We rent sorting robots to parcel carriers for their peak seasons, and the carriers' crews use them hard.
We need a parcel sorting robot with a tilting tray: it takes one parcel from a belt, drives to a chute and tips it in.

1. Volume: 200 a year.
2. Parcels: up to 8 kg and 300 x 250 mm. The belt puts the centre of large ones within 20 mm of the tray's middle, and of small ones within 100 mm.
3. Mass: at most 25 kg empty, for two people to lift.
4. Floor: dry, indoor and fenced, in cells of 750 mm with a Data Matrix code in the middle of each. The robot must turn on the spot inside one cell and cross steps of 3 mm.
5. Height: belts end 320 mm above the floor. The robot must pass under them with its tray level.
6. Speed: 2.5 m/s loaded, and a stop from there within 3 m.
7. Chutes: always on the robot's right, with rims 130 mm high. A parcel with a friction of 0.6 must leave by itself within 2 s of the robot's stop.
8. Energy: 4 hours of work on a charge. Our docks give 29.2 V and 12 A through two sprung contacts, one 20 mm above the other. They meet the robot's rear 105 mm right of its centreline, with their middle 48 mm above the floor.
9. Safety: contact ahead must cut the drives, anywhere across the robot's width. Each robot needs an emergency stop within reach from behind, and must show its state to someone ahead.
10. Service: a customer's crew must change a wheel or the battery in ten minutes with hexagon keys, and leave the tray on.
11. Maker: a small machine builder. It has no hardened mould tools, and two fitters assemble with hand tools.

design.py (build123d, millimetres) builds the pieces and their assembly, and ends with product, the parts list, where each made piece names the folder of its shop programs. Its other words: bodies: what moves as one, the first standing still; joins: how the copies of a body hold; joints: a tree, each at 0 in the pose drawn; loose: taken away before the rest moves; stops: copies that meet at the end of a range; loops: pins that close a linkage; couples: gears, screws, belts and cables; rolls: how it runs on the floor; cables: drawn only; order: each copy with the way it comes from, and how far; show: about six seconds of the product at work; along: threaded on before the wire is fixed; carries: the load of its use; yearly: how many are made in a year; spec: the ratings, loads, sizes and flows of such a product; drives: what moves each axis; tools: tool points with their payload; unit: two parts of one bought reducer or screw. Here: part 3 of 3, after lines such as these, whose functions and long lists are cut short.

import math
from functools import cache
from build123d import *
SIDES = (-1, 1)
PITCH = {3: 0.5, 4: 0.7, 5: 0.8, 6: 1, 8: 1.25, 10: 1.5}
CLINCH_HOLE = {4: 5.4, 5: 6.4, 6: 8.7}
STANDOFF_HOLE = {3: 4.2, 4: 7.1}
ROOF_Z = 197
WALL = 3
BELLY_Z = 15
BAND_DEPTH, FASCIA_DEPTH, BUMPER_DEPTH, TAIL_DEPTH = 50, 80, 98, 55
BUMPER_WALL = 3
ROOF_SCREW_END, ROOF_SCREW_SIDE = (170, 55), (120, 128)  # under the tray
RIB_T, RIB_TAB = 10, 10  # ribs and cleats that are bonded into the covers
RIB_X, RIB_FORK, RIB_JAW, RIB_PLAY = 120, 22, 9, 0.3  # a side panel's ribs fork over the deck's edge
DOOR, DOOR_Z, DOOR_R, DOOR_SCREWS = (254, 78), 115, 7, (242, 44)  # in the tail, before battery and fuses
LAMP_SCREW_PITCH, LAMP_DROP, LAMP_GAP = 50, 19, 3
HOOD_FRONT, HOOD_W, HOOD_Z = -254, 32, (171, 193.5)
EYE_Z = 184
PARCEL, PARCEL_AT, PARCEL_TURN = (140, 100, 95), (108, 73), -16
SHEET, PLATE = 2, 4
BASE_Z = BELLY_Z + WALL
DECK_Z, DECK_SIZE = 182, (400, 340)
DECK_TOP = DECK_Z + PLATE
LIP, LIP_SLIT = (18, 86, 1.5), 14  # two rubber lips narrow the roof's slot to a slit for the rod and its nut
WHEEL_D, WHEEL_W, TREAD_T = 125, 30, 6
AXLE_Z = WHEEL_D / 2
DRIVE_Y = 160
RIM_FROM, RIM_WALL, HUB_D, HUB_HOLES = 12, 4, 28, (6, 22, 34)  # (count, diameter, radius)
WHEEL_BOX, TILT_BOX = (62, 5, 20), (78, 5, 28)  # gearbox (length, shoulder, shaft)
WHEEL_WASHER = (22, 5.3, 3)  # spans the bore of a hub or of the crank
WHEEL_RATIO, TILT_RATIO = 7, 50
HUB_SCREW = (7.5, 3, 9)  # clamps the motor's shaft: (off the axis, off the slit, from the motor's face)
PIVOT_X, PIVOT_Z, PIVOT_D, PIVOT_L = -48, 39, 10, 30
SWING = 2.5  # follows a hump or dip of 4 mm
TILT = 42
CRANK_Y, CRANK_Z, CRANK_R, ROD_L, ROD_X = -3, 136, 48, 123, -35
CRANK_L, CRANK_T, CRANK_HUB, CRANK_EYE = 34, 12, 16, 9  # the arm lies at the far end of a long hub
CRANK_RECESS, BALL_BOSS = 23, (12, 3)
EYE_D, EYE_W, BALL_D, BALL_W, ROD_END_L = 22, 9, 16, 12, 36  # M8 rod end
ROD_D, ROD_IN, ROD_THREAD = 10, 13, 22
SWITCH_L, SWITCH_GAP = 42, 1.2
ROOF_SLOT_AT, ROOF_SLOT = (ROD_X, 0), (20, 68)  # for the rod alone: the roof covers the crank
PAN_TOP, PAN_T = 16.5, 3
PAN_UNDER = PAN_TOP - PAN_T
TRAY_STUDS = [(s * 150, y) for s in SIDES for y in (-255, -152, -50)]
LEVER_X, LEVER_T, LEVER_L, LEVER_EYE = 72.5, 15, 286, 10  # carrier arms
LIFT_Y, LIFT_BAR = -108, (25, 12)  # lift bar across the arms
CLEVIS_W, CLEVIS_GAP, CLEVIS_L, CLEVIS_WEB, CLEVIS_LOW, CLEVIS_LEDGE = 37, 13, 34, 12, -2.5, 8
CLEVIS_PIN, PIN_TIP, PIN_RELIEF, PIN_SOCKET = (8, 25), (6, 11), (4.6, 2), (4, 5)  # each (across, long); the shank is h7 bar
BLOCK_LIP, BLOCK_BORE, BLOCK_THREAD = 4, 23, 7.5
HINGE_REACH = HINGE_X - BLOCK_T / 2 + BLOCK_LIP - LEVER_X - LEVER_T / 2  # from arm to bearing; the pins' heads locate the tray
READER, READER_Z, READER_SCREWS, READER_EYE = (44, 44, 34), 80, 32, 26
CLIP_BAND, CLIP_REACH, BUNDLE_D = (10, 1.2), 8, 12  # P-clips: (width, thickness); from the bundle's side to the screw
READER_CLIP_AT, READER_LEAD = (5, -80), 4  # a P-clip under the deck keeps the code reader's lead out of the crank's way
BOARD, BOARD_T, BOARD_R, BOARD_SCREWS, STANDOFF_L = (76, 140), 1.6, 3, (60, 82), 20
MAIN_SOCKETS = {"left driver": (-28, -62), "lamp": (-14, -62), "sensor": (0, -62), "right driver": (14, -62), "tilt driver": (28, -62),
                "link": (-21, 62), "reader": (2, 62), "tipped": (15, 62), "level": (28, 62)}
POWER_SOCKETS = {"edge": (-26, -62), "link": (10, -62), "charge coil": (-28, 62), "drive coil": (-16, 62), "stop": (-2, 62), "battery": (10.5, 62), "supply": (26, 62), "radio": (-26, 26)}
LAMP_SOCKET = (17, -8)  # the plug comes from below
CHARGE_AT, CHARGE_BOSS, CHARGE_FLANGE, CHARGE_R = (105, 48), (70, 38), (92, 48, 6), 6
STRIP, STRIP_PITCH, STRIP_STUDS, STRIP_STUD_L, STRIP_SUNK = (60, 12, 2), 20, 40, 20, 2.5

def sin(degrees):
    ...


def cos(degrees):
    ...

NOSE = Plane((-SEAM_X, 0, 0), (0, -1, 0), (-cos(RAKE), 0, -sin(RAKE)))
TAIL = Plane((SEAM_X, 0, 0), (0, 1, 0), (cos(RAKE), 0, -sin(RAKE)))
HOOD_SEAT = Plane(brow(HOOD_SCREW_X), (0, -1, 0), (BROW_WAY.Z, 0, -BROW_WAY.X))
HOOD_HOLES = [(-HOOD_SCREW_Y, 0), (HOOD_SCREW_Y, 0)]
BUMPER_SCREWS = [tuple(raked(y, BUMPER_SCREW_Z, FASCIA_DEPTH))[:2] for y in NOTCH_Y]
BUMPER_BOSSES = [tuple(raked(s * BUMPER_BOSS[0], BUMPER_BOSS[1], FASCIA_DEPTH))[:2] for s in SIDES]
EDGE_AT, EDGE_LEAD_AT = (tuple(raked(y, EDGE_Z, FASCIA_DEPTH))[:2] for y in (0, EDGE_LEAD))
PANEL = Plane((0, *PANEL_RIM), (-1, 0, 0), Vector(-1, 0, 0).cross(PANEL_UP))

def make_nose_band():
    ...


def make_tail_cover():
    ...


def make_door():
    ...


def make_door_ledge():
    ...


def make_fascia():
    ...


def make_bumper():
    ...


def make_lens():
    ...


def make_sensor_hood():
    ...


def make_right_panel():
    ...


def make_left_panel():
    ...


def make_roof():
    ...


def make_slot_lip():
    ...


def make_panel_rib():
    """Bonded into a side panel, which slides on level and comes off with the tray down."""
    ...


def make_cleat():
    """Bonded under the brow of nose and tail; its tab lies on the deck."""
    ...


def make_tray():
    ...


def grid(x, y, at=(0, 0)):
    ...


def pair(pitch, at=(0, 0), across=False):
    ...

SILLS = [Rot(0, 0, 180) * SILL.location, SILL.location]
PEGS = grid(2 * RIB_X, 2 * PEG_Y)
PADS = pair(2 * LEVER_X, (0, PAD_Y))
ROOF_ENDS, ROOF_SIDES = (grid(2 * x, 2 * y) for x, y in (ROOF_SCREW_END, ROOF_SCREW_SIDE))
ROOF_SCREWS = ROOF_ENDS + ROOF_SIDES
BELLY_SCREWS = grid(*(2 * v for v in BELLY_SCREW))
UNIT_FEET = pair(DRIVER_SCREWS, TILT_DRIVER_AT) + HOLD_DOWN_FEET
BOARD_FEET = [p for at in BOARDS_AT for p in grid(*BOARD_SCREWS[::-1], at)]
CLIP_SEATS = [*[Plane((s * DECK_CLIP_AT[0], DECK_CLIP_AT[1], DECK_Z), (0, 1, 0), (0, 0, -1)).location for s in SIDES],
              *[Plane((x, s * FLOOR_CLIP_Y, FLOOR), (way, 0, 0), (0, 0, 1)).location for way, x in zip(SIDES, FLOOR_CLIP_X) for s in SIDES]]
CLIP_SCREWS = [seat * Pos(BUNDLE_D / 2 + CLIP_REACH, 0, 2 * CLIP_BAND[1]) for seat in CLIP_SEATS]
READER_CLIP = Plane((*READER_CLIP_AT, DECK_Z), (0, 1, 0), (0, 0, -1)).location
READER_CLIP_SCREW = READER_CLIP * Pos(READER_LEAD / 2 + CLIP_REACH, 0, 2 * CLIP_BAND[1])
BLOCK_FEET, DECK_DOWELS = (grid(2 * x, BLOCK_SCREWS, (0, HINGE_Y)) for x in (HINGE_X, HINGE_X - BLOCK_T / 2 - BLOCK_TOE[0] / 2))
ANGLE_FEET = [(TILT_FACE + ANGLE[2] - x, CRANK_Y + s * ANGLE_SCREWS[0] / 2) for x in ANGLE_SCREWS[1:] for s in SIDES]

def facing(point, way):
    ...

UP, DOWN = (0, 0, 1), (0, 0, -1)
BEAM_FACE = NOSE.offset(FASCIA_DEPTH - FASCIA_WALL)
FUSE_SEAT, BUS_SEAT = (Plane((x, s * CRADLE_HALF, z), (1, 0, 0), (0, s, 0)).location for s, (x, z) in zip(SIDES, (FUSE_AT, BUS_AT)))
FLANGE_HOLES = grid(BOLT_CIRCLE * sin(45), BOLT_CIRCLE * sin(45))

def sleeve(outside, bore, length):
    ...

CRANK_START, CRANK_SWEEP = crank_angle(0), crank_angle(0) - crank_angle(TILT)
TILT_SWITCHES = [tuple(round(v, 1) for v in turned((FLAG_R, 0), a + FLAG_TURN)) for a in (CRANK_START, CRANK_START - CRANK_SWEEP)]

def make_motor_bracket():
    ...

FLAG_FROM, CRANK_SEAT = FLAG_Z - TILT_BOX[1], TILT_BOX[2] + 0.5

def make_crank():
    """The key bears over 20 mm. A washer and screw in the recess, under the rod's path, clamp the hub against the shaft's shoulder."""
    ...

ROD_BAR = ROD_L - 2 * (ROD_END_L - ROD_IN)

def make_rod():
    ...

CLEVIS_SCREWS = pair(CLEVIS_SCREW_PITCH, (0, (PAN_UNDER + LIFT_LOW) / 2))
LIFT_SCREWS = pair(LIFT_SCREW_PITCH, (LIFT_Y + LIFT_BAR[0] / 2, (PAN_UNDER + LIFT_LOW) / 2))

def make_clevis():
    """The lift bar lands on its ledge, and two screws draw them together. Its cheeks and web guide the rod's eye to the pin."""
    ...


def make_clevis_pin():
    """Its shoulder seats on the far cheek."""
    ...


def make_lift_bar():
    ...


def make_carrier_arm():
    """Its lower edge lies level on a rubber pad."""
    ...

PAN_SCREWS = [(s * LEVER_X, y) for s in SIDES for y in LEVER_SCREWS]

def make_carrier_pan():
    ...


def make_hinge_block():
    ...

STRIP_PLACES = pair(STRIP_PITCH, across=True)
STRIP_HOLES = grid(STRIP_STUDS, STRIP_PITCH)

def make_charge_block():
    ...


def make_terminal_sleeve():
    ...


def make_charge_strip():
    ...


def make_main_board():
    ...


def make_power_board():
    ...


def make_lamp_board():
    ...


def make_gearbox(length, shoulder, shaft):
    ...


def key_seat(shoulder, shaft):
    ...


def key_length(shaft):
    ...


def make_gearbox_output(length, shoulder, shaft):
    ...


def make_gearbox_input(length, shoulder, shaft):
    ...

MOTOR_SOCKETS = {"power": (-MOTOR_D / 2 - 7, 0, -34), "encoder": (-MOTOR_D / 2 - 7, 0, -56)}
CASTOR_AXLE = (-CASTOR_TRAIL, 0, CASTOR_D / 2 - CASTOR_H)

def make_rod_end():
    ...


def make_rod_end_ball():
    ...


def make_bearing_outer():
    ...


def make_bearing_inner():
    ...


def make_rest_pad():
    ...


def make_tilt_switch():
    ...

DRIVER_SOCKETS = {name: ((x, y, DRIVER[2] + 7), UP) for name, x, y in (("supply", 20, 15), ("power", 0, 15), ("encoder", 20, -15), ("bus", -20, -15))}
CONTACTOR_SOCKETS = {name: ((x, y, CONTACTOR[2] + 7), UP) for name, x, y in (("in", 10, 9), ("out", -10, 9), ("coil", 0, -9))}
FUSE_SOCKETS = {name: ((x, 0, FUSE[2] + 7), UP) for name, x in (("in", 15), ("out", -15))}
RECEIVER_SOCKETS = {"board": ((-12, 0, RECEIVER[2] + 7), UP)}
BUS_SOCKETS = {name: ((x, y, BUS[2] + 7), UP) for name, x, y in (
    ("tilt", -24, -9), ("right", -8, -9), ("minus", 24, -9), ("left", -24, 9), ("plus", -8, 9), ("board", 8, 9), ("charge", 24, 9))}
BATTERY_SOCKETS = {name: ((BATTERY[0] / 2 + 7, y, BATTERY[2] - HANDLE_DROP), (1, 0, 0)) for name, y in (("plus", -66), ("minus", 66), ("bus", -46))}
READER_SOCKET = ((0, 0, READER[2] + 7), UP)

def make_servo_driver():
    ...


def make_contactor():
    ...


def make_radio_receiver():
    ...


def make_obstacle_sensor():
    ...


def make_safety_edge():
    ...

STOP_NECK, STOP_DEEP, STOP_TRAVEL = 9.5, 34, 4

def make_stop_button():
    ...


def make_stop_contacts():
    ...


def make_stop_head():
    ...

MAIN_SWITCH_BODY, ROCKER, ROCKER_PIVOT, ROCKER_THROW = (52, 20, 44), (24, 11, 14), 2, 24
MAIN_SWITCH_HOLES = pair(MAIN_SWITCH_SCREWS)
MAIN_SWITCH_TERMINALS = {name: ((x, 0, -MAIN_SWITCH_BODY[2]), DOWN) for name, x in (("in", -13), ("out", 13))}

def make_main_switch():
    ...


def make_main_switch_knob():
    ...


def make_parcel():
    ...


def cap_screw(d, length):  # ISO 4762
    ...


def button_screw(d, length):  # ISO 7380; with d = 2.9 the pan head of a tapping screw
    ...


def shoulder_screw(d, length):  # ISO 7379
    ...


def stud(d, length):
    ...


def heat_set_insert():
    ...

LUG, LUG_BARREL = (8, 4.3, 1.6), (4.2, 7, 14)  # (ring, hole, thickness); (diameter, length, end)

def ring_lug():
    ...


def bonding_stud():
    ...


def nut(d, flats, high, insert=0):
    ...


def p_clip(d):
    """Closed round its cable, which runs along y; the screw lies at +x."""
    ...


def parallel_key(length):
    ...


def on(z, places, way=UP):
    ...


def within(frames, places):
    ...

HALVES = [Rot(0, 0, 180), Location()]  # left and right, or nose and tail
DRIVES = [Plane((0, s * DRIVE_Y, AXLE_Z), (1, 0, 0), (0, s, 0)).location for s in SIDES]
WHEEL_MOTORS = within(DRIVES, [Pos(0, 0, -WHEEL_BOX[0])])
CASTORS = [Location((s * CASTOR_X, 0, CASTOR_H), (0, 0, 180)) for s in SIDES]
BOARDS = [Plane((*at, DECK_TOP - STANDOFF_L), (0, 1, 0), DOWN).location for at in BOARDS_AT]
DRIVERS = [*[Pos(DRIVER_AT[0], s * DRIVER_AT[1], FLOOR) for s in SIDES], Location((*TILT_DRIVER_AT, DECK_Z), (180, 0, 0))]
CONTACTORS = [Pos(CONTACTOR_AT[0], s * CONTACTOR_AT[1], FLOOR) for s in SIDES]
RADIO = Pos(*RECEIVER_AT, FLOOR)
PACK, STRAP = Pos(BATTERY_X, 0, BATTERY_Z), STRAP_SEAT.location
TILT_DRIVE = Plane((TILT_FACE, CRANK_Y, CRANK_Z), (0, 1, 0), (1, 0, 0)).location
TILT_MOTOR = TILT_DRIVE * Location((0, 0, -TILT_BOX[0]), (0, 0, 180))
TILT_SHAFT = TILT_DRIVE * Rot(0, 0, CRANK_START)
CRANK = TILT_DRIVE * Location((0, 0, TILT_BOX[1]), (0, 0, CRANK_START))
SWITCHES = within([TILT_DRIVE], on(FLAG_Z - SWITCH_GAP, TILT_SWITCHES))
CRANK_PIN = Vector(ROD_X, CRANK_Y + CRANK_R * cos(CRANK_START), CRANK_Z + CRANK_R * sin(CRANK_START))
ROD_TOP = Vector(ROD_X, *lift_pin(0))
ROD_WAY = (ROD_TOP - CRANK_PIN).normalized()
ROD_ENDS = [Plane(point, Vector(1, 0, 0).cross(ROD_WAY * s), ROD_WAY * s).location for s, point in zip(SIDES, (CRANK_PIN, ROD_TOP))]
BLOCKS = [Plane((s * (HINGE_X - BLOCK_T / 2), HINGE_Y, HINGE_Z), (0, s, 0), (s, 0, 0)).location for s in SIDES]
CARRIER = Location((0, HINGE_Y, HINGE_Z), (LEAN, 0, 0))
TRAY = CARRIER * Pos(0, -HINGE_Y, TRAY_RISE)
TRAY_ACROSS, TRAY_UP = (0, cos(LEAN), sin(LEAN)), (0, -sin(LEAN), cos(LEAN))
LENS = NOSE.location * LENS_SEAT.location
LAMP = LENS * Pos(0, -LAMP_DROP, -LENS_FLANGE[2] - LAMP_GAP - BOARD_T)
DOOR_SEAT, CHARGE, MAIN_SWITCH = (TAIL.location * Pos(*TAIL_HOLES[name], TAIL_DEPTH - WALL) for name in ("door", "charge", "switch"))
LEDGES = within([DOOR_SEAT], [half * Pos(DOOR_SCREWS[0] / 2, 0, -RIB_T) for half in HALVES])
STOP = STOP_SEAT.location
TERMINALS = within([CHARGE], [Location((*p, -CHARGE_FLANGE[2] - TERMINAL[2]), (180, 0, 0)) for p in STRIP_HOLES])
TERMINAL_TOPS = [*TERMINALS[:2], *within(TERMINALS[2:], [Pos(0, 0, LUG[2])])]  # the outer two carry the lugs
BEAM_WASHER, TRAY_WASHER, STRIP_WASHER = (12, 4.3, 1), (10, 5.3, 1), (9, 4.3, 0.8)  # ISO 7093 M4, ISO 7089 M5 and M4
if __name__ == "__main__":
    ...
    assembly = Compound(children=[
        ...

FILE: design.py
        *[p * p_clip(BUNDLE_D) for p in CLIP_SEATS],  # Bundle clip
        READER_CLIP * p_clip(READER_LEAD),  # Reader clip-1
        *[p * button_screw(4, 8) for p in [*CLIP_SCREWS, READER_CLIP_SCREW]],  # Clip screw
        *[p * make_servo_driver() for p in DRIVERS],  # Servo driver
        *[p * button_screw(4, 6) for p in on(DECK_Z - SHEET, UNIT_FEET, DOWN)],  # Unit screw
        *[p * make_contactor() for p in CONTACTORS],  # Contactor
        RADIO * make_radio_receiver(),  # Radio receiver-1
        *[p * sleeve(STANDOFF_HOLE[3], 3, STANDOFF_L) for p in on(DECK_TOP, BOARD_FEET, DOWN)],  # Standoff
        BOARDS[0] * make_main_board(),  # Main board-1
        BOARDS[1] * make_power_board(),  # Power board-1
        *[p * button_screw(3, 8) for p in within(BOARDS, on(BOARD_T, grid(*BOARD_SCREWS)))],  # Board screw

        TILT_DRIVE * make_motor_bracket(),  # Motor bracket-1
        *[p * cap_screw(5, 12) for p in on(DECK_TOP, ANGLE_FEET)],  # Deck screw
        TILT_DRIVE * make_gearbox(*TILT_BOX),  # Tilt gearbox-1
        TILT_SHAFT * make_gearbox_output(*TILT_BOX),  # Tilt gearbox output-1
        TILT_DRIVE * make_gearbox_input(*TILT_BOX),  # Tilt gearbox input-1
        TILT_SHAFT * key_seat(*TILT_BOX[1:]).location * parallel_key(key_length(TILT_BOX[2])),  # Crank key-1
        CRANK * make_crank(),  # Crank-1
        CRANK * Pos(0, 0, CRANK_SEAT + WHEEL_WASHER[2]) * button_screw(5, 12),  # Crank screw-1
        *[p * make_tilt_switch() for p in SWITCHES],  # Tilt switch
        *[p * nut(8, 13, 4) for p in within([TILT_DRIVE], on(0, TILT_SWITCHES, DOWN))],  # Switch nut
        ROD_ENDS[1] * Pos(0, 0, -ROD_L / 2) * make_rod(),  # Rod-1
        *[p * make_rod_end() for p in ROD_ENDS],  # Rod end
        *[p * make_rod_end_ball() for p in ROD_ENDS],  # Rod end ball
        *[p * Pos(0, 0, -ROD_END_L - 4) * nut(8, 13, 4) for p in ROD_ENDS],  # Rod nut
        CRANK * Pos(CRANK_R, 0, CRANK_L + BALL_BOSS[1]) * shoulder_screw(8, 12),  # Crank pin-1
        facing(ROD_TOP - Vector(CLEVIS_GAP / 2, 0, 0), (1, 0, 0)) * make_clevis_pin(),  # Clevis pin-1
        CARRIER * Pos(ROD_X, LIFT_Y, 0) * make_clevis(),  # Clevis-1
        *[CARRIER * facing((ROD_X + x, LIFT_Y + LIFT_BAR[0], z), (0, 1, 0)) * cap_screw(5, 35) for x, z in CLEVIS_SCREWS],  # Clevis screw
        *[p * make_hinge_block() for p in BLOCKS],  # Hinge block
        *[p * cap_screw(5, 10) for p in on(DECK_Z, BLOCK_FEET, DOWN)],  # Hinge block screw
        *[p * Pos(0, 0, BLOCK_LIP) * make_bearing_outer() for p in BLOCKS],  # Bearing outer ring
        *[p * Pos(0, 0, BLOCK_LIP) * make_bearing_inner() for p in BLOCKS],  # Bearing inner ring
        *[p * Pos(0, 0, BLOCK_LIP - HINGE_REACH) * shoulder_screw(12, 20) for p in BLOCKS],  # Hinge pin
        *[p * make_rest_pad() for p in on(DECK_TOP, PADS)],  # Rest pad
        *[CARRIER * Plane.YZ.offset(s * LEVER_X - LEVER_T / 2).location * make_carrier_arm() for s in SIDES],  # Carrier arm
        CARRIER * make_lift_bar(),  # Lift bar-1
        *[CARRIER * facing((s * (LEVER_X + LEVER_T / 2), *p), (s, 0, 0)) * cap_screw(5, 25) for s in SIDES for p in LIFT_SCREWS],  # Lift bar screw
        CARRIER * make_carrier_pan(),  # Carrier pan-1
        *[CARRIER * p * button_screw(4, 10) for p in on(PAN_TOP, PAN_SCREWS)],  # Pan screw
        TRAY * make_tray(),  # Tray-1
        *[CARRIER * p * bonding_stud() for p in on(PAN_TOP, TRAY_STUDS)],  # Tray stud
        *[CARRIER * p * sleeve(*TRAY_WASHER) for p in on(PAN_UNDER, TRAY_STUDS, DOWN)],  # Tray washer
        *[CARRIER * p * nut(5, 8, 4.7, 1.5) for p in on(PAN_UNDER - TRAY_WASHER[2], TRAY_STUDS, DOWN)],  # Tray nut
        TRAY * Location((*PARCEL_AT, 0), (0, 0, PARCEL_TURN)) * make_parcel(),  # Parcel-1

        NOSE.location * make_nose_band(),  # Nose band-1
        NOSE.location * make_fascia(),  # Fascia-1
        NOSE.location * make_bumper(),  # Bumper-1
        NOSE.location * Pos(*EDGE_AT, FASCIA_DEPTH) * make_safety_edge(),  # Safety edge-1
        *[NOSE.location * p * button_screw(4, 10) for p in on(FASCIA_DEPTH + BUMPER_WALL, BUMPER_SCREWS)],  # Bumper screw

        *[p * button_screw(2.9, 9.5) for p in within([BEAM_FACE.location], on(0, BUMPER_BOSSES, DOWN)) + within([HOOD_SEAT.location], on(-WALL, HOOD_HOLES, DOWN))],  # Tapping screw
        LENS * make_lens(),  # Lens-1
        *[LAMP * p * sleeve(6, 3.2, LAMP_GAP) for p in on(BOARD_T, pair(LAMP_SCREW_PITCH))],  # Lamp spacer
        LAMP * make_lamp_board(),  # Lamp board-1
        *[LAMP * p * button_screw(3, 12) for p in on(0, pair(LAMP_SCREW_PITCH), DOWN)],  # Lamp screw
        Pos(0, 0, 0) * make_sensor_hood(),  # Sensor hood-1
        Pos(HOOD_FRONT, 0, EYE_Z) * make_obstacle_sensor(),  # Obstacle sensor-1
        TAIL.location * make_tail_cover(),  # Tail cover-1
        *[p * make_door_ledge() for p in LEDGES],  # Door ledge
        *[p * heat_set_insert() for p in within([DOOR_SEAT], on(0, grid(*DOOR_SCREWS)))],  # Door insert
        DOOR_SEAT * make_door(),  # Door-1
        *[p * button_screw(4, 8) for p in within([DOOR_SEAT], on(WALL, grid(*DOOR_SCREWS)))],  # Door screw
        CHARGE * make_charge_block(),  # Charge block-1
        *[CHARGE * p * make_charge_strip() for p in on(WALL - STRIP_SUNK, STRIP_PLACES)],  # Charge strip
        *[CHARGE * p * stud(4, STRIP_STUD_L) for p in on(WALL - STRIP_SUNK + STRIP[2], STRIP_HOLES, DOWN)],  # Strip stud
        *[CHARGE * p * make_terminal_sleeve() for p in on(-CHARGE_FLANGE[2], STRIP_HOLES)],  # Terminal sleeve
        *[p * ring_lug() for p in TERMINALS[2:]],  # Strip lug
        *[p * sleeve(*STRIP_WASHER) for p in TERMINAL_TOPS],  # Strip washer
        *[p * Pos(0, 0, STRIP_WASHER[2]) * nut(4, 7, 3.2, 1.8) for p in TERMINAL_TOPS],  # Strip nut
        STOP * make_stop_button(),  # Stop button-1
        STOP * make_stop_head(),  # Stop button head-1
        STOP * Pos(0, 0, -WALL - 4) * sleeve(20, 16, 4),  # Stop button nut-1
        STOP * make_stop_contacts(),  # Stop button contacts-1
        MAIN_SWITCH * make_main_switch(),  # Main switch-1
        MAIN_SWITCH * Location((0, 0, -ROCKER_PIVOT), (0, -ROCKER_THROW / 2, 0)) * make_main_switch_knob(),  # Main switch knob-1
        *[MAIN_SWITCH * p * button_screw(3, 8) for p in on(WALL, MAIN_SWITCH_HOLES)],  # Main switch screw
        *[p * make_cleat() for p in within(HALVES, [Plane.XZ.offset(s * ROOF_SCREW_END[1] - RIB_T / 2).location for s in SIDES])],  # Cleat
        *[p * button_screw(4, 8) for p in on(BELLY_Z, BELLY_SCREWS, DOWN)],  # Belly screw
        HALVES[0] * PANEL.location * make_left_panel(),  # Left panel-1
        PANEL.location * make_right_panel(),  # Right panel-1
        *[p * make_panel_rib() for p in within(HALVES, [Plane.YZ.offset(s * RIB_X - RIB_T / 2).location for s in SIDES])],  # Panel rib
        *[p * button_screw(5, 40) for p in on(BASE_Z, PEGS, DOWN)],  # Panel screw
        *[p * sleeve(STANDOFF_HOLE[4], 4, ROOF_Z - WALL - DECK_Z) for p in on(DECK_Z, ROOF_SIDES)],  # Roof standoff
        Pos(0, 0, ROOF_Z - WALL) * make_roof(),  # Roof-1
        *[p * button_screw(4, 20) for p in on(ROOF_Z, ROOF_SCREWS)],  # Roof screw
        *[p * make_slot_lip() for p in on(ROOF_Z, pair(LIP[0] + LIP_SLIT, ROOF_SLOT_AT))],  # Slot lip
    ])


# ---------------------------------------------------------------- Product

def copies(name, *numbers):
    """One number: so many copies from the first. Two: from the one to the other."""
    first, last = numbers if len(numbers) == 2 else (1, numbers[0])
    return [f"{name}-{k}" for k in range(first, last + 1)]


def share(name, each, k):
    """The copies that belong to the kth of several like groups."""
    return copies(name, each * (k - 1) + 1, each * k)


def xyz(vector, factor=1):
    return [round(factor * v, 4) for v in vector]


def normal(place, factor=1):
    return xyz(Plane(place).z_dir, factor)


def put(names, way=UP, travel=40):
    return {"put": [names] if isinstance(names, str) else names, "from": xyz(way), "travel": travel}


def made(name, material, finish, **more):
    return {name: {"folder": name.lower().replace(" ", "_"), "material": material, "finish": finish, **more}}


def bought(name, title, finish=None, material=None, grams=None, **more):
    return {name: {"bought": title, **{k: v for k, v in (("finish", finish), ("material", material), ("grams", grams)) if v}, **more}}


def thread(d, start, end, male=False, pitch=None):
    return {"male": male, "d": d, "pitch": pitch or PITCH[d], "from": xyz(start), "to": xyz(end)}


def threads(d, places, z0, z1, **more):
    return [thread(d, (*p, z0), (*p, z1), **more) for p in places]


def hinge(name, base, at, axis, **more):
    return {"name": name, "type": "hinge", "on": base, "moves": name, "at": xyz(at), "axis": xyz(axis), **more}


def gearbox_pieces(name, title, sizes, grams):
    length, shoulder, shaft = sizes
    return {
        **bought(name, title, "aluminium", "aluminium", grams[0], threads=threads(5, FLANGE_HOLES, 0, -12) + threads(4, FLANGE_HOLES, -length, 12 - length)),
        **bought(f"{name} output", title, "steel", "steel", grams[1], threads=threads(5, [(0, 0)], shoulder + shaft, shoulder + shaft - 13)),
        **bought(f"{name} input", title, "steel", "steel", grams[2], threads=[thread(3, *[(HUB_SCREW[0], y, HUB_SCREW[2] - length) for y in (-0.5, -8)])]),
    }


def gearmotor_steps(name, k, unit, place):
    """The kth motor goes onto its gearbox."""
    return [{"put": [f"{name}-{unit}", f"{name} output-{unit}", f"{name} input-{unit}"]},
            put([f"Motor-{k}", f"Motor rotor-{k}"], normal(place, -1)), put(share("Motor screw", 4, k), normal(place, -1), 80), put(f"Hub screw-{k}", Plane(place).y_dir)]


def drive_steps(k, side):
    """A gearmotor in its arm goes onto the cross bar, and takes its pivot block."""
    out, inside = (0, SIDES[k - 1], 0), (0, -SIDES[k - 1], 0)
    return [
        {"group": f"{side} drive", "steps": [
            *gearmotor_steps("Wheel gearbox", k, k, DRIVES[k - 1]), put(f"Wheel key-{k}", (1, 0, 0), 20), put(f"Swing arm-{k}", out), put(share("Gearbox screw", 4, k), out)]},
        put(share("Bar dowel", 2, k), out, 20), put(f"@{side} drive", out, 140), put(f"Bar screw-{k}", out),
        {"group": f"{side} pivot", "steps": [{"put": [f"Pivot block-{k}"]}, put(f"Bush-{2 * k - 1}", (0, -1, 0), 20), put(f"Bush-{2 * k}", (0, 1, 0), 20)]},
        put(f"@{side} pivot", DOWN, 40), put(f"Pivot pin-{k}", inside, 50),
    ]


def castor_steps(k):
    return [put([f"Castor {part}-{k}" for part in ("plate", "fork", "wheel")], DOWN, 60), put(share("Castor screw", 4, k), DOWN, 80)]


def side_steps(k, side):
    """Wheel, skirt and side panel go on last, from the side, and come off the same way."""
    s, sill = SIDES[k - 1], normal(SILLS[k - 1])
    return [
        {"group": f"{side} wheel", "steps": [{"put": [f"Wheel hub-{k}"]}, put(f"Tread-{k}", (0, s, 0))]},  # the tread is moulded on
        put(f"@{side} wheel", (0, s, 0), 70), put(f"Wheel washer-{k}", (0, s, 0), 50), put(f"Wheel screw-{k}", (0, s, 0), 50),
        put(f"Wheel skirt-{k}", sill, 30), put(share("Skirt screw", 2, k), sill, 30),
        {"group": f"{side} panel", "steps": [{"put": [f"{side.capitalize()} panel-1"]}, put(share("Panel rib", 2, k), (0, -s * cos(20), -sin(20)), 90)]},
        put(f"@{side} panel", (0, s, 0), 130), put([f"Panel screw-{k}", f"Panel screw-{k + 2}"], DOWN, 50),
    ]


def plug(place, mouth, body="frame"):
    """Where a cable leaves a socket (point, way) of a piece at that place."""
    seat = place * facing(*mouth)
    return body, seat.position, Plane(seat).z_dir


def board_plug(k, name):
    return plug(BOARDS[k], ((*(MAIN_SOCKETS, POWER_SOCKETS)[k][name], BOARD_T), UP))


def motor_plug(k, name):
    return plug([*WHEEL_MOTORS, TILT_MOTOR][k], (MOTOR_SOCKETS[name], (-1, 0, 0)), ("rocker", "rocker", "frame")[k])


def clipped(first, second, across=0, up=0):
    """Points through two P-clips, from the first to the second, so far off their middle."""
    a, b = ((CLIP_SEATS[k] * Pos(across, 0, CLIP_BAND[1] + BUNDLE_D / 2 + up)).position for k in (first, second))
    return [p + (b - a).normalized() * s * CLIP_BAND[0] for p in (a, b) for s in (-1, 0, 1)]


def cable(d, colour, start, via, end):
    points = [start[1], *map(Vector, via), end[1]]
    ways = [((b - a).normalized() + (c - b).normalized()).normalized() for a, b, c in zip(points, points[1:], points[2:])]
    stations = [start, *[("frame", p, w) for p, w in zip(points[1:], ways)], (end[0], end[1], -end[2])]
    return {"d": d, "finish": f"{colour} rubber", "through": [[body, xyz(p), xyz(w)] for body, p, w in stations]}


YELLOW, CHARCOAL, BLACK = "#e6b00a plastic", "#2b3138 plastic", "#16181b paint"
SHEET_ALLOY, BAR_ALLOY, SHEET_STEEL, STAINLESS = "aluminium 5052-H32", "aluminium 6061-T6", "steel DC01", "stainless steel 303"
CASTOR = "swivel castor, top plate 60 x 60, 50 x 20 polyurethane on ball bearings, 40 kg"
MOTOR = "brushless servo motor, 60 flange, 24 V 150 W, 3000 rpm, 0.48 N m, with Hall sensors and 1000 line encoder"
ROD_END = "female rod end M8, right-hand, bore 8, 10 kN"
STOP_BUTTON = "mushroom emergency stop switch for a 16 mm hole, latching, two NC contacts 5 A"
ISOLATOR = "rocker switch with hydraulic-magnetic breaker 40 A, 80 V DC, one pole, two M3 inserts 42 apart"
SCREWS = {
    "ISO7380 M3x8": ["Board screw", "Reader screw", "Main switch screw"], "ISO7380 M3x12": ["Lamp screw"],
    "ISO7380 M4x6": ["Floor screw", "Unit screw"], "ISO7380 M4x8": ["Beam screw", "Belly screw", "Strap screw", "Clip screw", "Door screw"],
    "ISO7380 M4x10": ["Pan screw", "Bumper screw", "Cradle screw"], "ISO7380 M4x20": ["Roof screw"],
    "ISO7380 M5x10": ["Bracket screw"], "ISO7380 M5x12": ["Wheel screw", "Crank screw"], "ISO7380 M5x20": ["Boom screw"], "ISO7380 M5x40": ["Panel screw"],
    "ISO7380 M6x10": ["Castor screw"], "ISO7380 M6x16": ["Post screw", "Pivot block screw", "Brace screw"],
    "ISO4762 M3x10": ["Hub screw"], "ISO4762 M4x16": ["Motor screw"], "ISO4762 M8x30": ["Bar screw"],
    "ISO4762 M5x10": ["Hinge block screw"], "ISO4762 M5x12": ["Deck screw"], "ISO4762 M5x25": ["Lift bar screw"], "ISO4762 M5x35": ["Clevis screw"],
    "ISO10642 M4x10": ["Skirt screw"], "ISO10642 M5x16": ["Gearbox screw"], "TAPPING 2.9x9.5": ["Tapping screw"],
}
FITTINGS = {
    "ISO10511 M4": ["Unit nut", "Strip nut"], "ISO7040 M5": ["Tray nut"], "ISO7089 M4": ["Strip washer"], "ISO7089 M5": ["Tray washer"], "ISO4035 M8": ["Rod nut"], "ISO4035 M8x1": ["Switch nut"],
    **{f"CLINCH M{d}": [f"Clinch nut M{d}"] for d in CLINCH_HOLE}, "STANDOFF M3x20": ["Standoff"], "STANDOFF M4x12": ["Roof standoff"], "STUD M4x10": ["Unit stud"], "STUD M4x20": ["Strip stud"],
    "ISO2338 4x10": ["Dowel"], "ISO2338 4x16": ["Bar dowel"], "INSERT M4x6": ["Door insert"], "FOOT 16x5": ["Buffer"], "BEARING 6001": ["Bearing outer ring", "Bearing inner ring"],
}
X, NEAR = (1, 0, 0), (-1, 0, 0)
AHEAD, ASTERN = xyz(NOSE.z_dir), xyz(TAIL.z_dir)
PAYLOAD, DISCHARGE = 8, 200  # kg; how far the parcel slides
CLINCHED = {"Deck-1": copies("Clinch nut M4", 6), "Bumper beam-1": copies("Clinch nut M4", 7, 10), "Battery cradle-1": copies("Clinch nut M4", 11, 16),
            "Castor bracket-1": copies("Clinch nut M5", 4) + copies("Clinch nut M6", 4), "Base plate-1": copies("Clinch nut M4", 17, 20)}
PRESSED = {"Base plate-1": copies("Dowel", 6), "Deck-1": copies("Dowel", 7, 10) + copies("Standoff", 8) + copies("Roof standoff", 4),
           "Cross bar-1": copies("Bar dowel", 4), "Battery cradle-1": copies("Unit stud", 4)}
STRIP_ENDS = [plug(place, ((LUG_BARREL[2], 0, LUG_BARREL[0] / 2), X)) for place in TERMINALS[2:]]
EDGE_END = plug(NOSE.location, ((*EDGE_LEAD_AT, FASCIA_DEPTH), DOWN))
READER_CLIPPED = [(READER_CLIP * Pos(0, s * CLIP_BAND[0], CLIP_BAND[1] + READER_LEAD / 2)).position for s in (-1, 0, 1)]

product = {
    "name": "Parcel sorting tilt-tray robot",
    "yearly": 200,
    "pieces": {
        **made("Nose band", "ABS", CHARCOAL), **made("Tail cover", "ABS", CHARCOAL), **made("Fascia", "ABS", YELLOW),
        **made("Left panel", "ABS", YELLOW), **made("Right panel", "ABS", YELLOW), **made("Roof", "ABS", YELLOW),
        **made("Panel rib", "ABS", "black plastic"), **made("Cleat", "ABS", "black plastic"), **made("Tray", "ABS", "#0c0e10 plastic"),
        **made("Bumper", "TPU", "#3a414b plastic"), **made("Lens", "acrylic", "#30e0b0 plastic"), **made("Sensor hood", "PA12", "black plastic"),
        **made("Base plate", SHEET_ALLOY, BLACK), **made("Wheel skirt", SHEET_ALLOY, "#2b3138 paint"), **made("Deck", SHEET_ALLOY, "aluminium"),
        **made("Post", BAR_ALLOY, "aluminium"), **made("Bumper beam", SHEET_STEEL, "zinc steel"), **made("Castor bracket", SHEET_STEEL, "zinc steel"),
        **made("Reader bracket", SHEET_ALLOY, "aluminium"), **made("Battery cradle", SHEET_ALLOY, "aluminium"), **made("Battery strap", SHEET_STEEL, "zinc steel"),
        **made("Battery stop", SHEET_ALLOY, "aluminium"), **made("Slot lip", "rubber EPDM", "black rubber"), **made("Wheel washer", STAINLESS, "stainless steel"),
        **made("Battery pad", "foam", "dark grey"), **made("Swing arm", BAR_ALLOY, "aluminium"), **made("Pivot block", BAR_ALLOY, "aluminium"),
        **made("Cross bar", BAR_ALLOY, "aluminium"), **made("Castor boom", BAR_ALLOY, "aluminium"), **made("Beam brace", BAR_ALLOY, "aluminium"),
        **made("Door", "ABS", CHARCOAL), **made("Door ledge", "ABS", "black plastic"),
        **made("Wheel hub", BAR_ALLOY, "aluminium"), **made("Tread", "TPU", "#b4601e plastic"), **made("Motor bracket", BAR_ALLOY, "aluminium"),
        **made("Crank", "steel C45", "blackened steel"), **made("Clevis pin", "steel C45", "blackened steel", threads=threads(PIN_TIP[0], [(0, 0)], -PIN_TIP[1], -PIN_RELIEF[1], male=True)),
        **made("Rod", STAINLESS, "stainless steel",
               threads=[thread(8, (0, 0, s * ROD_BAR / 2), (0, 0, s * (ROD_BAR / 2 - ROD_THREAD)), True) for s in SIDES]),
        **made("Clevis", BAR_ALLOY, BLACK), **made("Lift bar", BAR_ALLOY, BLACK), **made("Carrier arm", BAR_ALLOY, BLACK),
        **made("Carrier pan", SHEET_ALLOY, BLACK), **made("Hinge block", BAR_ALLOY, BLACK),
        **made("Charge block", "ABS", "black plastic"), **made("Charge strip", "copper", "nickel"), **made("Terminal sleeve", "brass C360", "nickel"),
        **made("Main board", "FR4", "green"), **made("Power board", "FR4", "green"), **made("Lamp board", "FR4", "white"),
        **{name: {"bought": title, "finish": "blackened steel"} for title, names in SCREWS.items() for name in names},
        **{name: {"bought": title} for title, names in FITTINGS.items() for name in names},
        **gearbox_pieces("Wheel gearbox", f"planetary gearbox, 60 frame, {WHEEL_RATIO}:1, 14 mm keyed shaft, 18 N m", WHEEL_BOX, (470, 290, 90)),
        **gearbox_pieces("Tilt gearbox", f"planetary gearbox, 60 frame, two stages, {TILT_RATIO}:1, 14 mm keyed shaft, 40 N m", TILT_BOX, (580, 430, 90)),
        **bought("Motor", MOTOR, "black paint", "aluminium", 560), **bought("Motor rotor", MOTOR, "steel", "steel", 190),
        **bought("Castor plate", CASTOR, "zinc steel", "zinc steel", 86), **bought("Castor fork", CASTOR, "zinc steel", "zinc steel", 93), **bought("Castor wheel", CASTOR, "grey", "rubber", 33),
        **bought("Rod end", ROD_END, "zinc steel", "zinc steel", 32, threads=threads(8, [(0, 0)], -ROD_END_L, 16 - ROD_END_L)), **bought("Rod end ball", ROD_END, "chrome", "bearing steel", 10.3),
        **bought("Crank pin", "shoulder screw 8 x 12, M6, ISO 7379, 12.9", "blackened steel", "steel", 11.9, threads=threads(6, [(0, 0)], -11, -2.6, male=True)),
        **bought("Pivot pin", "shoulder screw 10 x 30, M8, ISO 7379, 12.9", "blackened steel", "steel", 32.7, threads=threads(8, [(0, 0)], -13, -2.8, male=True)),
        **bought("Hinge pin", "shoulder screw 12 x 20, M10, ISO 7379, 12.9", "blackened steel", "steel", 40.2, threads=threads(10, [(0, 0)], -16, -3, male=True)),
        **bought("Wheel key", "parallel key DIN6885 A 5 x 5 x 16, steel C45", "steel", "steel", 2.9), **bought("Crank key", "parallel key DIN6885 A 5 x 5 x 25, steel C45", "steel", "steel", 4.7),
        **bought("Bush", "flanged plain bush 10 x 12 x 7, flange 18, plastic", "grey plastic", "acetal (POM)", 0.56),
        **bought("Strip lug", "bare ring terminal 2.5 mm2, M4", "tin", "copper", 1.2),
        **bought("Beam washer", "large or penny washer ISO7093 M4, 12 x 1, zinc steel", "zinc steel", "zinc steel", 0.77),
        **bought("Lamp spacer", "round spacer M3 x 3, bore 3.2, outside 6, nylon", "white plastic", "PA6", 0.07),
        **bought("Rest pad", "conical rubber buffer, 15 across and 15 high, stud M4", "black rubber", "rubber", 5, threads=threads(4, [(0, 0)], 0, -13, male=True)),
        **bought("Tray stud", "bonding stud M5 x 12, 20 mm base", "zinc steel", "zinc steel", 7, threads=threads(5, [(0, 0)], 0, -12, male=True)),
        **bought("Tilt switch", "inductive proximity switch M8 x 1, 2 mm range, 10-30 V, PNP", "nickel", "brass", 12, threads=threads(8, [(0, 0)], 0, 6 - SWITCH_L, male=True, pitch=1)),
        **bought("Servo driver", "servo driver 18-36 V, 10 A, 25 A peak, CAN, with enable input and dynamic brake", "black paint", "aluminium", 110),
        **bought("Contactor", "DC contactor 60 A, coil 24 V 3 W, with auxiliary contact", "black plastic", "PA6", 110),
        **bought("Radio receiver", "safety radio stop receiver 12 V 1 W, PL d, two relay contacts that open when the transmitter falls silent, antenna inside", "black plastic", "PA6", 90),
        **bought("Fuse holder", "fuse holder with 30 A blade fuse, 32 V", "black plastic", "PA6", 35),
        **bought("Bus block", "two-pole distribution block 60 A, with three 15 A blade fuses", "grey plastic", "PA6", 70),
        **bought("Bundle clip", "nylon P-clip 12 mm, 10 wide, M4, black", "black plastic", "PA6", 0.95, flexible=True),
        **bought("Reader clip", f"nylon P-clip {READER_LEAD} mm, 10 wide, M4, black", "black plastic", "PA6", 0.55, flexible=True),
        **bought("Battery", "LiFePO4 battery 25.6 V 12 Ah, 60 A peak, with protection board, thermistor and CAN", "#2456a8 plastic", "ABS", 3000),
        **bought("Code reader", "Data Matrix floor code reader with ring light, 12 V 3 W, RS485", "black paint", "aluminium", 110, threads=threads(3, grid(READER_SCREWS, READER_SCREWS), 0, 8)),
        **bought("Obstacle sensor", "time-of-flight distance sensor 5 V 0.3 W, 4 m", "#14060a plastic", "PC", 3),
        **bought("Safety edge", "self-adhesive safety edge 15 x 14, 180 long, NC contact chain 50 V 0.5 A", "black rubber", "rubber EPDM", 35),
        **bought("Stop button", STOP_BUTTON, "black plastic", "PA6", 5, threads=threads(16, [(0, 0)], -STOP_NECK, -0.5, male=True, pitch=1)),
        **bought("Stop button head", STOP_BUTTON, "red plastic", "PA6", 6), **bought("Stop button contacts", STOP_BUTTON, "grey plastic", "PA6", 5),
        **bought("Stop button nut", STOP_BUTTON, "grey plastic", "PA6", 1.5, threads=threads(16, [(0, 0)], 0, 4, pitch=1)),
        **bought("Main switch", ISOLATOR, "black plastic", "PA6", 62, threads=threads(3, MAIN_SWITCH_HOLES, 0, -8)), **bought("Main switch knob", ISOLATOR, "black plastic", "PA6", 3),
        **bought("Parcel", "carton 140 x 100 x 95", "#b89770", "card", 300, prop=True),
    },
    "bodies": {
        "frame": ["Base plate-1"],
        "rocker": ["Cross bar-1", "Castor boom-1", "Castor plate-1", *copies("Motor screw", 8), *copies("Gearbox screw", 8),
                   *[c for name in ("Swing arm", "Wheel gearbox", "Motor", "Pivot pin", "Bar screw") for c in copies(name, 2)],
                   *[c for name in ("Bar dowel", "Boom screw", "Castor screw") for c in copies(name, 4)]],
        **{name: names for k, side in ((1, "left"), (2, "right")) for name, names in {
            f"{side} wheel": [f"{name}-{k}" for name in ("Wheel gearbox output", "Wheel key", "Wheel hub", "Tread", "Wheel washer", "Wheel screw")],
            f"{side} rotor": [f"Motor rotor-{k}", f"Wheel gearbox input-{k}", f"Hub screw-{k}"]}.items()},
        "front swivel": ["Castor fork-1"], "front roller": ["Castor wheel-1"], "rear swivel": ["Castor fork-2"], "rear roller": ["Castor wheel-2"],
        "crank": ["Tilt gearbox output-1", "Crank key-1", "Crank-1", "Wheel washer-3", "Crank screw-1", "Rod end ball-1", "Crank pin-1"],
        "tilt rotor": ["Motor rotor-3", "Tilt gearbox input-1", "Hub screw-3"],
        "rod": ["Rod-1", *copies("Rod end", 2), *copies("Rod nut", 2)],
        "tray": ["Tray-1", "Carrier pan-1", "Lift bar-1", "Clevis-1", "Clevis pin-1", "Rod end ball-2", *copies("Lift bar screw", 4),
                 *[c for name in ("Carrier arm", "Clevis screw", "Hinge pin", "Bearing inner ring") for c in copies(name, 2)],
                 *[c for name in ("Pan screw", "Tray stud", "Tray washer", "Tray nut") for c in copies(name, 6)]],
        "parcel": ["Parcel-1"], "stop": ["Stop button head-1"], "main switch": ["Main switch knob-1"],
    },
    "joins": [  # every screw in metal that has no lock nut goes in with medium thread locker, and still comes out with its key
        *[[c, host, "press"] for host, names in [*CLINCHED.items(), *PRESSED.items()] for c in names],
        *[[c, f"{host}-{k}", "press"] for k in (1, 2) for name, each, host in (("Bush", 2, "Pivot block"), ("Door insert", 2, "Door ledge"), ("Bearing outer ring", 1, "Hinge block"))
          for c in share(name, each, k)],
        *[[f"Strip stud-{k + 1}", f"Charge strip-{k % 2 + 1}", "press"] for k in range(4)],
        *[[f"Tread-{k}", f"Wheel hub-{k}", "overmould"] for k in (1, 2)],
        *[[f"Motor rotor-{k + 1}", hub, "clamp"] for k, hub in enumerate([*copies("Wheel gearbox input", 2), "Tilt gearbox input-1"])],
        *[[c, host, "glue"] for host, names in (
            ("Tray-1", copies("Tray stud", 6)), ("Left panel-1", copies("Panel rib", 2)), ("Right panel-1", copies("Panel rib", 3, 4)), ("Nose band-1", ["Fascia-1", *copies("Cleat", 2)]),
            ("Tail cover-1", ["Charge block-1", *copies("Cleat", 3, 4), *copies("Door ledge", 2)]), ("Fascia-1", ["Lens-1", "Safety edge-1"]), ("Sensor hood-1", ["Obstacle sensor-1"]),
            ("Battery strap-1", ["Battery pad-1"]), ("Roof-1", copies("Slot lip", 2)), ("Base plate-1", copies("Buffer", 4)))
          for c in names],
    ],
    "joints": [
        hinge("rocker", "frame", (PIVOT_X, 0, PIVOT_Z), (0, -1, 0), range=[-SWING, SWING]),  # it swings only on an uneven floor, or with the robot lifted
        *[joint for s, side in zip(SIDES, ("left", "right")) for joint in (
            hinge(f"{side} wheel", "rocker", (0, s * (DRIVE_Y + RIM_FROM + WHEEL_W / 2), AXLE_Z), (0, -1, 0)),
            hinge(f"{side} rotor", "rocker", (0, s * (DRIVE_Y - WHEEL_BOX[0]), AXLE_Z), (0, -1, 0)))],
        *[joint for place, end, base in zip(CASTORS, ("front", "rear"), ("rocker", "frame")) for joint in (
            hinge(f"{end} swivel", base, place.position, UP), hinge(f"{end} roller", f"{end} swivel", (place * Pos(CASTOR_AXLE)).position, (0, -1, 0)))],
        hinge("crank", "frame", CRANK.position, NEAR, range=[0, round(CRANK_SWEEP, 1)]),
        hinge("tilt rotor", "frame", TILT_MOTOR.position, NEAR),
        hinge("rod", "crank", CRANK_PIN, X),
        hinge("tray", "frame", CARRIER.position, NEAR, range=[0, TILT]),
        {"name": "parcel", "type": "slide", "on": "tray", "moves": "parcel", "at": xyz((TRAY * Pos(*PARCEL_AT)).position), "axis": xyz(TRAY_ACROSS), "range": [0, DISCHARGE], "loose": True},
        {"name": "stop", "type": "slide", "on": "frame", "moves": "stop", "at": xyz(STOP.position), "axis": normal(STOP, -1), "range": [0, STOP_TRAVEL]},
        hinge("main switch", "frame", (MAIN_SWITCH * Pos(0, 0, -ROCKER_PIVOT)).position, TAIL.y_dir, range=[0, ROCKER_THROW]),
    ],
    "loops": [{"between": ["rod", "tray"], "at": xyz(ROD_TOP), "axis": xyz(X)}],
    "stops": [{"joint": "tray", "at": 0, "between": ["Carrier arm-1", "Rest pad-1"]},
              *[{"joint": "rocker", "at": s * SWING, "between": ["Swing arm-1", f"Buffer-{2 - s}"]} for s in SIDES]],
    "couples": [
        *[{"follows": f"{side} rotor", "drive": f"{side} wheel", "ratio": WHEEL_RATIO, "between": [f"Wheel gearbox input-{k}", f"Wheel gearbox output-{k}"], "unit": True} for k, side in ((1, "left"), (2, "right"))],
        {"follows": "tilt rotor", "drive": "crank", "ratio": TILT_RATIO, "between": ["Tilt gearbox input-1", "Tilt gearbox output-1"], "unit": True},
    ],
    "rolls": {"along": xyz(NEAR), "wheels": [["left wheel", "Tread-1"], ["right wheel", "Tread-2"], ["front roller", "Castor wheel-1"], ["rear roller", "Castor wheel-2"]]},
    "drives": [
        *[{"joint": f"{side} wheel", "by": [f"Motor-{k}", f"Motor rotor-{k}"], "rated": 3.2, "peak": 8, "speed": round(3000 * 6 / WHEEL_RATIO)} for k, side in ((1, "left"), (2, "right"))],
        {"joint": "crank", "by": ["Motor-3", "Motor rotor-3"], "rated": 21, "peak": 40, "speed": 3000 * 6 / TILT_RATIO},
    ],
    "tools": [{"on": "Tray-1", "at": xyz(TRAY.position), "payload_kg": PAYLOAD}],
    "carries": [{"on": ["Tray-1"], "newtons": PAYLOAD * 10}],
    "spec": {"grams": 20000, "volts": 25.6, "run_hours": 4, "ip": 20},
    # Rails:
    #   25.6 V, 30 A: battery, fuse, main switch, drive contactor, bus block. From there 15 A to each servo driver (7.5 A rated, 19 A for a start).
    #   25.6 V, 2 A: from ahead of the drive contactor to the power board, which has its own fuse.
    #   12 V, 1 A and 5 V, 1 A: converters on the power board, through the link cable to the main board. 3.3 V, 0.5 A: regulator on the main board.
    #   29.2 V, 12 A: the two strips, through the charge contactor, which closes only in the dock, and back through main switch and fuse.
    #   29.2 V, 2 A: from the plus strip to the power board, through a fuse and a diode. So the dock wakes a robot whose battery has cut off,
    #     and the controller reads the dock's voltage before it closes the charge contactor.
    # Each motor has a servo driver, with a power cable and an encoder cable; the drivers and the battery talk to the main board by CAN.
    # The code reader (12 V, RS485), obstacle sensor (5 V), lamp board (5 V) and both tilt switches (12 V) each have a cable to the main board.
    # Both contactor coils hang on the power board. One contact of the stop button and the bumper's safety edge lie in series with the drive contactor's coil,
    # whose auxiliary contact tells the controller if it has welded. The button's other contact breaks the 12 V enable line of all three drivers.
    # The radio receiver has one cable to the power board, for its 12 V and its two contacts, which lie in series with the button's in the same two circuits.
    # On each board, sockets with unlike pins differ in series or pin count, so no lead fits where it would do harm.
    # There is no holding brake: a driver shorts its motor's windings at rest and when its supply is cut, and the crank rests near a dead centre.
    "cables": [
        cable(4, "red", plug(PACK, BATTERY_SOCKETS["plus"]), [(234, -105, 139), (205, -127, 140)], plug(FUSE_SEAT, FUSE_SOCKETS["in"])),
        cable(4, "red", plug(FUSE_SEAT, FUSE_SOCKETS["out"]), [(158, -130, 115)], plug(MAIN_SWITCH, MAIN_SWITCH_TERMINALS["in"])),
        cable(4, "red", plug(MAIN_SWITCH, MAIN_SWITCH_TERMINALS["out"]), [(125, -99, 90)], plug(CONTACTORS[0], CONTACTOR_SOCKETS["in"])),
        cable(4, "red", plug(CONTACTORS[0], CONTACTOR_SOCKETS["out"]), [(73, -107, 101), (45, -99, 81), (60, -65, 37), *clipped(2, 3, 2.2, 3), (60, 74, 41), (79, 115, 87), (123, 136, 133)], plug(BUS_SEAT, BUS_SOCKETS["plus"])),
        cable(4, "black", plug(PACK, BATTERY_SOCKETS["minus"]), [(222, 133, 135)], plug(BUS_SEAT, BUS_SOCKETS["minus"])),
        cable(6, "black", plug(BUS_SEAT, BUS_SOCKETS["left"]), [(96, 142, 81), (71, 117, 43), *clipped(3, 2, 0, -2.9), (65, -83, 35), (14, -114, 108), (-115, -98, 71)], plug(DRIVERS[0], DRIVER_SOCKETS["supply"])),
        cable(6, "black", plug(BUS_SEAT, BUS_SOCKETS["right"]), [(118, 144, 161), *clipped(1, 0, 3), (-109, 143, 163)], plug(DRIVERS[1], DRIVER_SOCKETS["supply"])),
        cable(6, "black", plug(BUS_SEAT, BUS_SOCKETS["tilt"]), [(126, 128, 148), (102, 137, 161), (80, 137, 171), *clipped(1, 0, -3), (-92, 135, 168), (-116, 121, 130), (-126, 93, 128)], plug(DRIVERS[2], DRIVER_SOCKETS["supply"])),
        cable(6, "orange", plug(DRIVERS[0], DRIVER_SOCKETS["power"]), [(-112, -86, 85)], motor_plug(0, "power")),
        cable(6, "orange", plug(DRIVERS[1], DRIVER_SOCKETS["power"]), [(-114, 105, 86), (-84, 85, 80)], motor_plug(1, "power")),
        cable(6, "orange", plug(DRIVERS[2], DRIVER_SOCKETS["power"]), [(-161, 79, 128), (-183, 66, 122)], motor_plug(2, "power")),
        cable(4, "green", plug(DRIVERS[0], DRIVER_SOCKETS["encoder"]), [(-102, -97, 88), (-77, -70, 85)], motor_plug(0, "encoder")),
        cable(4, "green", plug(DRIVERS[1], DRIVER_SOCKETS["encoder"]), [(-95, 72, 80)], motor_plug(1, "encoder")),
        cable(4, "green", plug(DRIVERS[2], DRIVER_SOCKETS["encoder"]), [(-175, 80, 128)], motor_plug(2, "encoder")),
        cable(2.5, "red", plug(CONTACTORS[0], CONTACTOR_SOCKETS["in"]), [(101, -104, 110)], board_plug(1, "supply")),
        cable(2.5, "black", plug(BUS_SEAT, BUS_SOCKETS["board"]), [(155, 124, 113), (121, 92, 70), (86, 61, 32), *clipped(5, 4, -3.6, 0.6), (82, -61, 35), (81, -92, 81), (84, -108, 136)], board_plug(1, "supply")),
        cable(2.5, "red", plug(CONTACTORS[1], CONTACTOR_SOCKETS["in"]), [(103, 92, 83), (104, 81, 47), *clipped(5, 4, -0.6, 4), (85, -62, 39), (85, -96, 90), (86, -106, 144)], board_plug(1, "supply")),
        cable(4, "grey", board_plug(1, "drive coil"), [(99, -122, 85)], plug(CONTACTORS[0], CONTACTOR_SOCKETS["coil"])),
        cable(4, "grey", board_plug(1, "radio"), [(65, -155, 125)], plug(RADIO, RECEIVER_SOCKETS["board"])),
        cable(3, "grey", board_plug(1, "charge coil"), [(90, -155, 144), (110, -122, 102), (119, -92, 68), (93, -61, 34), *clipped(4, 5, 3.4, 1), (87, 59, 34), (76, 82, 75), (89, 95, 86)], plug(CONTACTORS[1], CONTACTOR_SOCKETS["coil"])),
        cable(4, "grey", board_plug(1, "stop"), [(85, -131, 143), (78, -104, 84), (85, -59, 29), *clipped(4, 5, 0, -3.5), (90, 62, 28), (134, 99, 68), (198, 116, 136)], plug(STOP, ((0, 0, -STOP_DEEP), DOWN))),
        cable(3, "black", board_plug(1, "edge"), [(-84, -141, 123), (-145, -116, 97), (-237, -85, 61), EDGE_END[1] + EDGE_END[2] * 6], EDGE_END),
        cable(4, "grey", board_plug(1, "battery"), [(158, -118, 144), (228, -99, 147)], plug(PACK, BATTERY_SOCKETS["bus"])),
        cable(4, "red", STRIP_ENDS[1], [(132, 135, 130)], plug(CONTACTORS[1], CONTACTOR_SOCKETS["in"])),
        cable(4, "red", plug(CONTACTORS[1], CONTACTOR_SOCKETS["out"]), [(74, 99, 93), (66, 66, 38), *clipped(3, 2, -2.2, 3), (65, -75, 42), (83, -92, 94)], plug(CONTACTORS[0], CONTACTOR_SOCKETS["in"])),
        cable(4, "black", STRIP_ENDS[0], [(179, 158, 83)], plug(BUS_SEAT, BUS_SOCKETS["charge"])),
        cable(5, "grey", board_plug(1, "link"), [(-29, -123, 105), (-71, -122, 105)], board_plug(0, "link")),
        cable(4, "grey", board_plug(0, "left driver"), [(-174, -127, 107)], plug(DRIVERS[0], DRIVER_SOCKETS["bus"])),
        cable(4, "grey", board_plug(0, "right driver"), [(-178, -32, 109), (-170, 42, 88)], plug(DRIVERS[1], DRIVER_SOCKETS["bus"])),
        cable(4, "grey", board_plug(0, "tilt driver"), [(-189, -16, 106), (-188, 54, 112)], plug(DRIVERS[2], DRIVER_SOCKETS["bus"])),
        cable(READER_LEAD, "grey", board_plug(0, "reader"), [(-47, -91, 146), (-14, -80, 175), *READER_CLIPPED, (24, -75, 178), (30, -64, 176), (24, -22, 162)], plug(Pos(0, 0, READER_Z), READER_SOCKET)),
        cable(4, "grey", board_plug(0, "lamp"), [(-207, -72, 117)], plug(LAMP, ((LAMP_SOCKET[0], LAMP_SOCKET[1] - 4, -2.5), (0, -1, 0)))),
        cable(3, "grey", board_plug(0, "sensor"), [(-218, -9, 168), HOOD_SEAT.offset(-6).origin], ("frame", HOOD_SEAT.offset(5).origin, -HOOD_SEAT.z_dir)),
        cable(3, "black", board_plug(0, "level"), [(-102, -46, 113), (-126, -5, 96)], plug(SWITCHES[0], ((0, 0, -SWITCH_L), DOWN))),
        cable(3, "black", board_plug(0, "tipped"), [(-133, -61, 133)], plug(SWITCHES[1], ((0, 0, -SWITCH_L), DOWN))),
    ],
    "order": [
        {"put": ["Base plate-1"]}, *[put(CLINCHED["Base plate-1"][k:k + 2], normal(sill, -1), 20) for k, sill in zip((0, 2), SILLS)], put(PRESSED["Base plate-1"] + copies("Buffer", 4), UP, 20),
        {"group": "rear castor", "steps": [{"put": ["Castor bracket-1"]}, put(CLINCHED["Castor bracket-1"], UP, 60), *castor_steps(2)]},
        put("@rear castor", UP, 80), put(copies("Bracket screw", 4), DOWN),

        {"group": "beam", "steps": [{"put": ["Bumper beam-1"]}, put(CLINCHED["Bumper beam-1"], xyz(AHEAD, -1), 20)]},
        put("@beam", UP, 60), put(copies("Beam washer", 4), UP, 60), put(copies("Beam screw", 4), UP, 60), put(copies("Beam brace", 2), UP, 60), put(copies("Brace screw", 4), DOWN),
        {"group": "reader", "steps": [{"put": ["Reader bracket-1"]}, put("Code reader-1"), put(copies("Reader screw", 4), DOWN, 70)]}, put("@reader", UP, 80), put(copies("Floor screw", 2), UP, 110),
        put([*copies("Servo driver", 2), *copies("Contactor", 2), "Radio receiver-1", *copies("Bundle clip", 3, 6)], UP, 110), put([*copies("Floor screw", 3, 12), *copies("Clip screw", 3, 6)], UP, 110),
        {"group": "rocker", "steps": [
            {"put": ["Cross bar-1"]}, put("Castor boom-1"), put(copies("Boom screw", 4)), *castor_steps(1), *drive_steps(1, "left"), *drive_steps(2, "right")]},
        put("@rocker", UP, 140), put(copies("Pivot block screw", 4), DOWN),
        put(copies("Post", 4), UP, 160), put(copies("Post screw", 4), DOWN),
        {"group": "rod", "steps": [{"put": ["Rod-1"]}, *[step for k, s in zip((1, 2), SIDES) for step in (
            put(f"Rod nut-{k}", ROD_WAY * s), put([f"Rod end-{k}", f"Rod end ball-{k}"], ROD_WAY * s))]]},
        {"group": "tilt drive", "steps": [
            *gearmotor_steps("Tilt gearbox", 3, 1, TILT_DRIVE), put("Crank key-1", normal(TILT_SHAFT * Rot(0, 90, 0)), 20), put("Motor bracket-1", X, 70), put(share("Gearbox screw", 4, 3), X),
            put(copies("Tilt switch", 2), X, 60), put(copies("Switch nut", 2), NEAR, 40), put("Crank-1", X), put("Wheel washer-3", X), put("Crank screw-1", X), put("@rod", X), put("Crank pin-1", X)]},
        *[{"group": f"hinge {k}", "steps": [{"put": [f"Hinge block-{k}"]}, put([f"Bearing outer ring-{k}", f"Bearing inner ring-{k}"], (s, 0, 0), 20)]} for k, s in zip((1, 2), SIDES)],
        {"group": "cradle", "steps": [
            {"put": ["Battery cradle-1"]}, put(CLINCHED["Battery cradle-1"][:4], DOWN, 10), put(CLINCHED["Battery cradle-1"][4:], NEAR, 10),
            *[step for k, s, unit in zip((1, 2), SIDES, ("Fuse holder-1", "Bus block-1")) for step in (
                put(share("Unit stud", 2, k), (0, -s, 0), 20), put(unit, (0, s, 0)), put(share("Unit nut", 2, k), (0, s, 0)))]]},
        {"group": "deck", "steps": [
            {"put": ["Deck-1"]}, put(CLINCHED["Deck-1"] + copies("Roof standoff", 4), DOWN, 20), put(copies("Dowel", 7, 10) + copies("Standoff", 8), UP, 30),
            put("@hinge 1"), put("@hinge 2"), put(copies("Hinge block screw", 4), DOWN),
            put("Battery stop-1", DOWN), put(copies("Unit screw", 3, 6), DOWN), put("@cradle", DOWN, 60), put(copies("Cradle screw", 4)),
            {"put": ["@tilt drive"], "path": [[0, -3, 0], xyz(ROD_WAY, -90)]}, put(copies("Deck screw", 4)),
            put(["Servo driver-3", "Main board-1", "Power board-1", *copies("Bundle clip", 2), "Reader clip-1"], DOWN, 100), put([*copies("Unit screw", 2), *copies("Clip screw", 2), "Clip screw-7", *copies("Board screw", 8)], DOWN, 100)]},
        put("@deck", UP, 130), put(copies("Post screw", 5, 8)),
        {"group": "fascia", "steps": [
            {"put": ["Fascia-1"]}, put("Safety edge-1", AHEAD), put("Bumper-1", AHEAD), put(copies("Tapping screw", 2), xyz(AHEAD, -1), 50), put("Lens-1", normal(LENS, -1)),
            put(copies("Lamp spacer", 2), normal(LENS, -1)), put("Lamp board-1", normal(LENS, -1)), put(copies("Lamp screw", 2), normal(LENS, -1))]},
        {"group": "nose", "steps": [
            {"put": ["Nose band-1"]}, put(copies("Cleat", 2), xyz(AHEAD, -1), 60), put("Sensor hood-1", HOOD_SEAT.z_dir), put(copies("Tapping screw", 3, 4), -HOOD_SEAT.z_dir, 25),
            put("Obstacle sensor-1", NEAR), put("@fascia", AHEAD, 60)]},
        put("@nose", NEAR, 120), put(copies("Bumper screw", 4), AHEAD),
        *[{"group": f"strip {k}", "steps": [{"put": [f"Charge strip-{k}"]}, put([f"Strip stud-{k}", f"Strip stud-{k + 2}"], ASTERN, 30)]} for k in (1, 2)],
        *[{"group": f"ledge {k}", "steps": [{"put": [f"Door ledge-{k}"]}, put(share("Door insert", 2, k), ASTERN, 20)]} for k in (1, 2)],
        {"group": "charging block", "steps": [
            {"put": ["Charge block-1"]}, put("@strip 1", ASTERN), put("@strip 2", ASTERN),
            *[put(copies(name, count), xyz(ASTERN, -1)) for name, count in (("Terminal sleeve", 4), ("Strip lug", 2), ("Strip washer", 4), ("Strip nut", 4))]]},
        {"group": "tail", "steps": [
            {"put": ["Tail cover-1"]}, put(copies("Cleat", 3, 4), xyz(ASTERN, -1), 70), *[put(f"@{name}", xyz(ASTERN, -1), 70) for name in ("ledge 1", "ledge 2", "charging block")],
            put(["Stop button-1", "Stop button head-1"], normal(STOP)), put("Stop button nut-1", normal(STOP, -1), 30), put("Stop button contacts-1", normal(STOP, -1), 30),
            put(["Main switch-1", "Main switch knob-1"], xyz(ASTERN, -1), 60), put(copies("Main switch screw", 2), ASTERN)]},
        put("@tail", X, 100), put(copies("Belly screw", 4), DOWN),
        put("Roof-1", UP, 60), put(copies("Roof screw", 8)), put(copies("Rest pad", 2)), put("Slot lip-1", NEAR), put("Slot lip-2", X),
        {"group": "carrier", "steps": [
            {"put": ["Lift bar-1"]}, put("Clevis-1", xyz(TRAY_ACROSS, -1)), put(copies("Clevis screw", 2), TRAY_ACROSS, 50),
            put("Carrier arm-1", NEAR), put("Carrier arm-2", X), put(copies("Lift bar screw", 2), NEAR), put(copies("Lift bar screw", 3, 4), X),
            put("Carrier pan-1", TRAY_UP), put(copies("Pan screw", 6), TRAY_UP)]},
        {"group": "tray", "steps": [{"put": ["Tray-1"]}, put(copies("Tray stud", 6), xyz(TRAY_UP, -1)), put("@carrier", xyz(TRAY_UP, -1), 50),
                                    *[put(copies(name, 6), xyz(TRAY_UP, -1)) for name in ("Tray washer", "Tray nut")]]},
        put("@tray", TRAY_UP, 60), put("Hinge pin-1", NEAR, 45), put("Hinge pin-2", X, 45), put("Clevis pin-1", X, 330),
        *side_steps(1, "left"), *side_steps(2, "right"),
        put("Battery-1", X, 230), {"group": "strap", "steps": [{"put": ["Battery strap-1"]}, put("Battery pad-1", NEAR)]}, put("@strap", X, 60), put(copies("Strap screw", 2), X, 60),
        put("Door-1", ASTERN), put(copies("Door screw", 4), ASTERN),
        put("Parcel-1", TRAY_UP, 60),
    ],
    "show": [
        {"light": True, "seconds": 0.3},
        {"move": {"roll": 900}, "seconds": 2.4},
        {"move": {"roll": 840}, "seconds": 0.7},
        {"move": {"crank": round(CRANK_SWEEP, 1)}, "seconds": 1.6},
        {"move": {"parcel": DISCHARGE}, "seconds": 1},
    ],
}
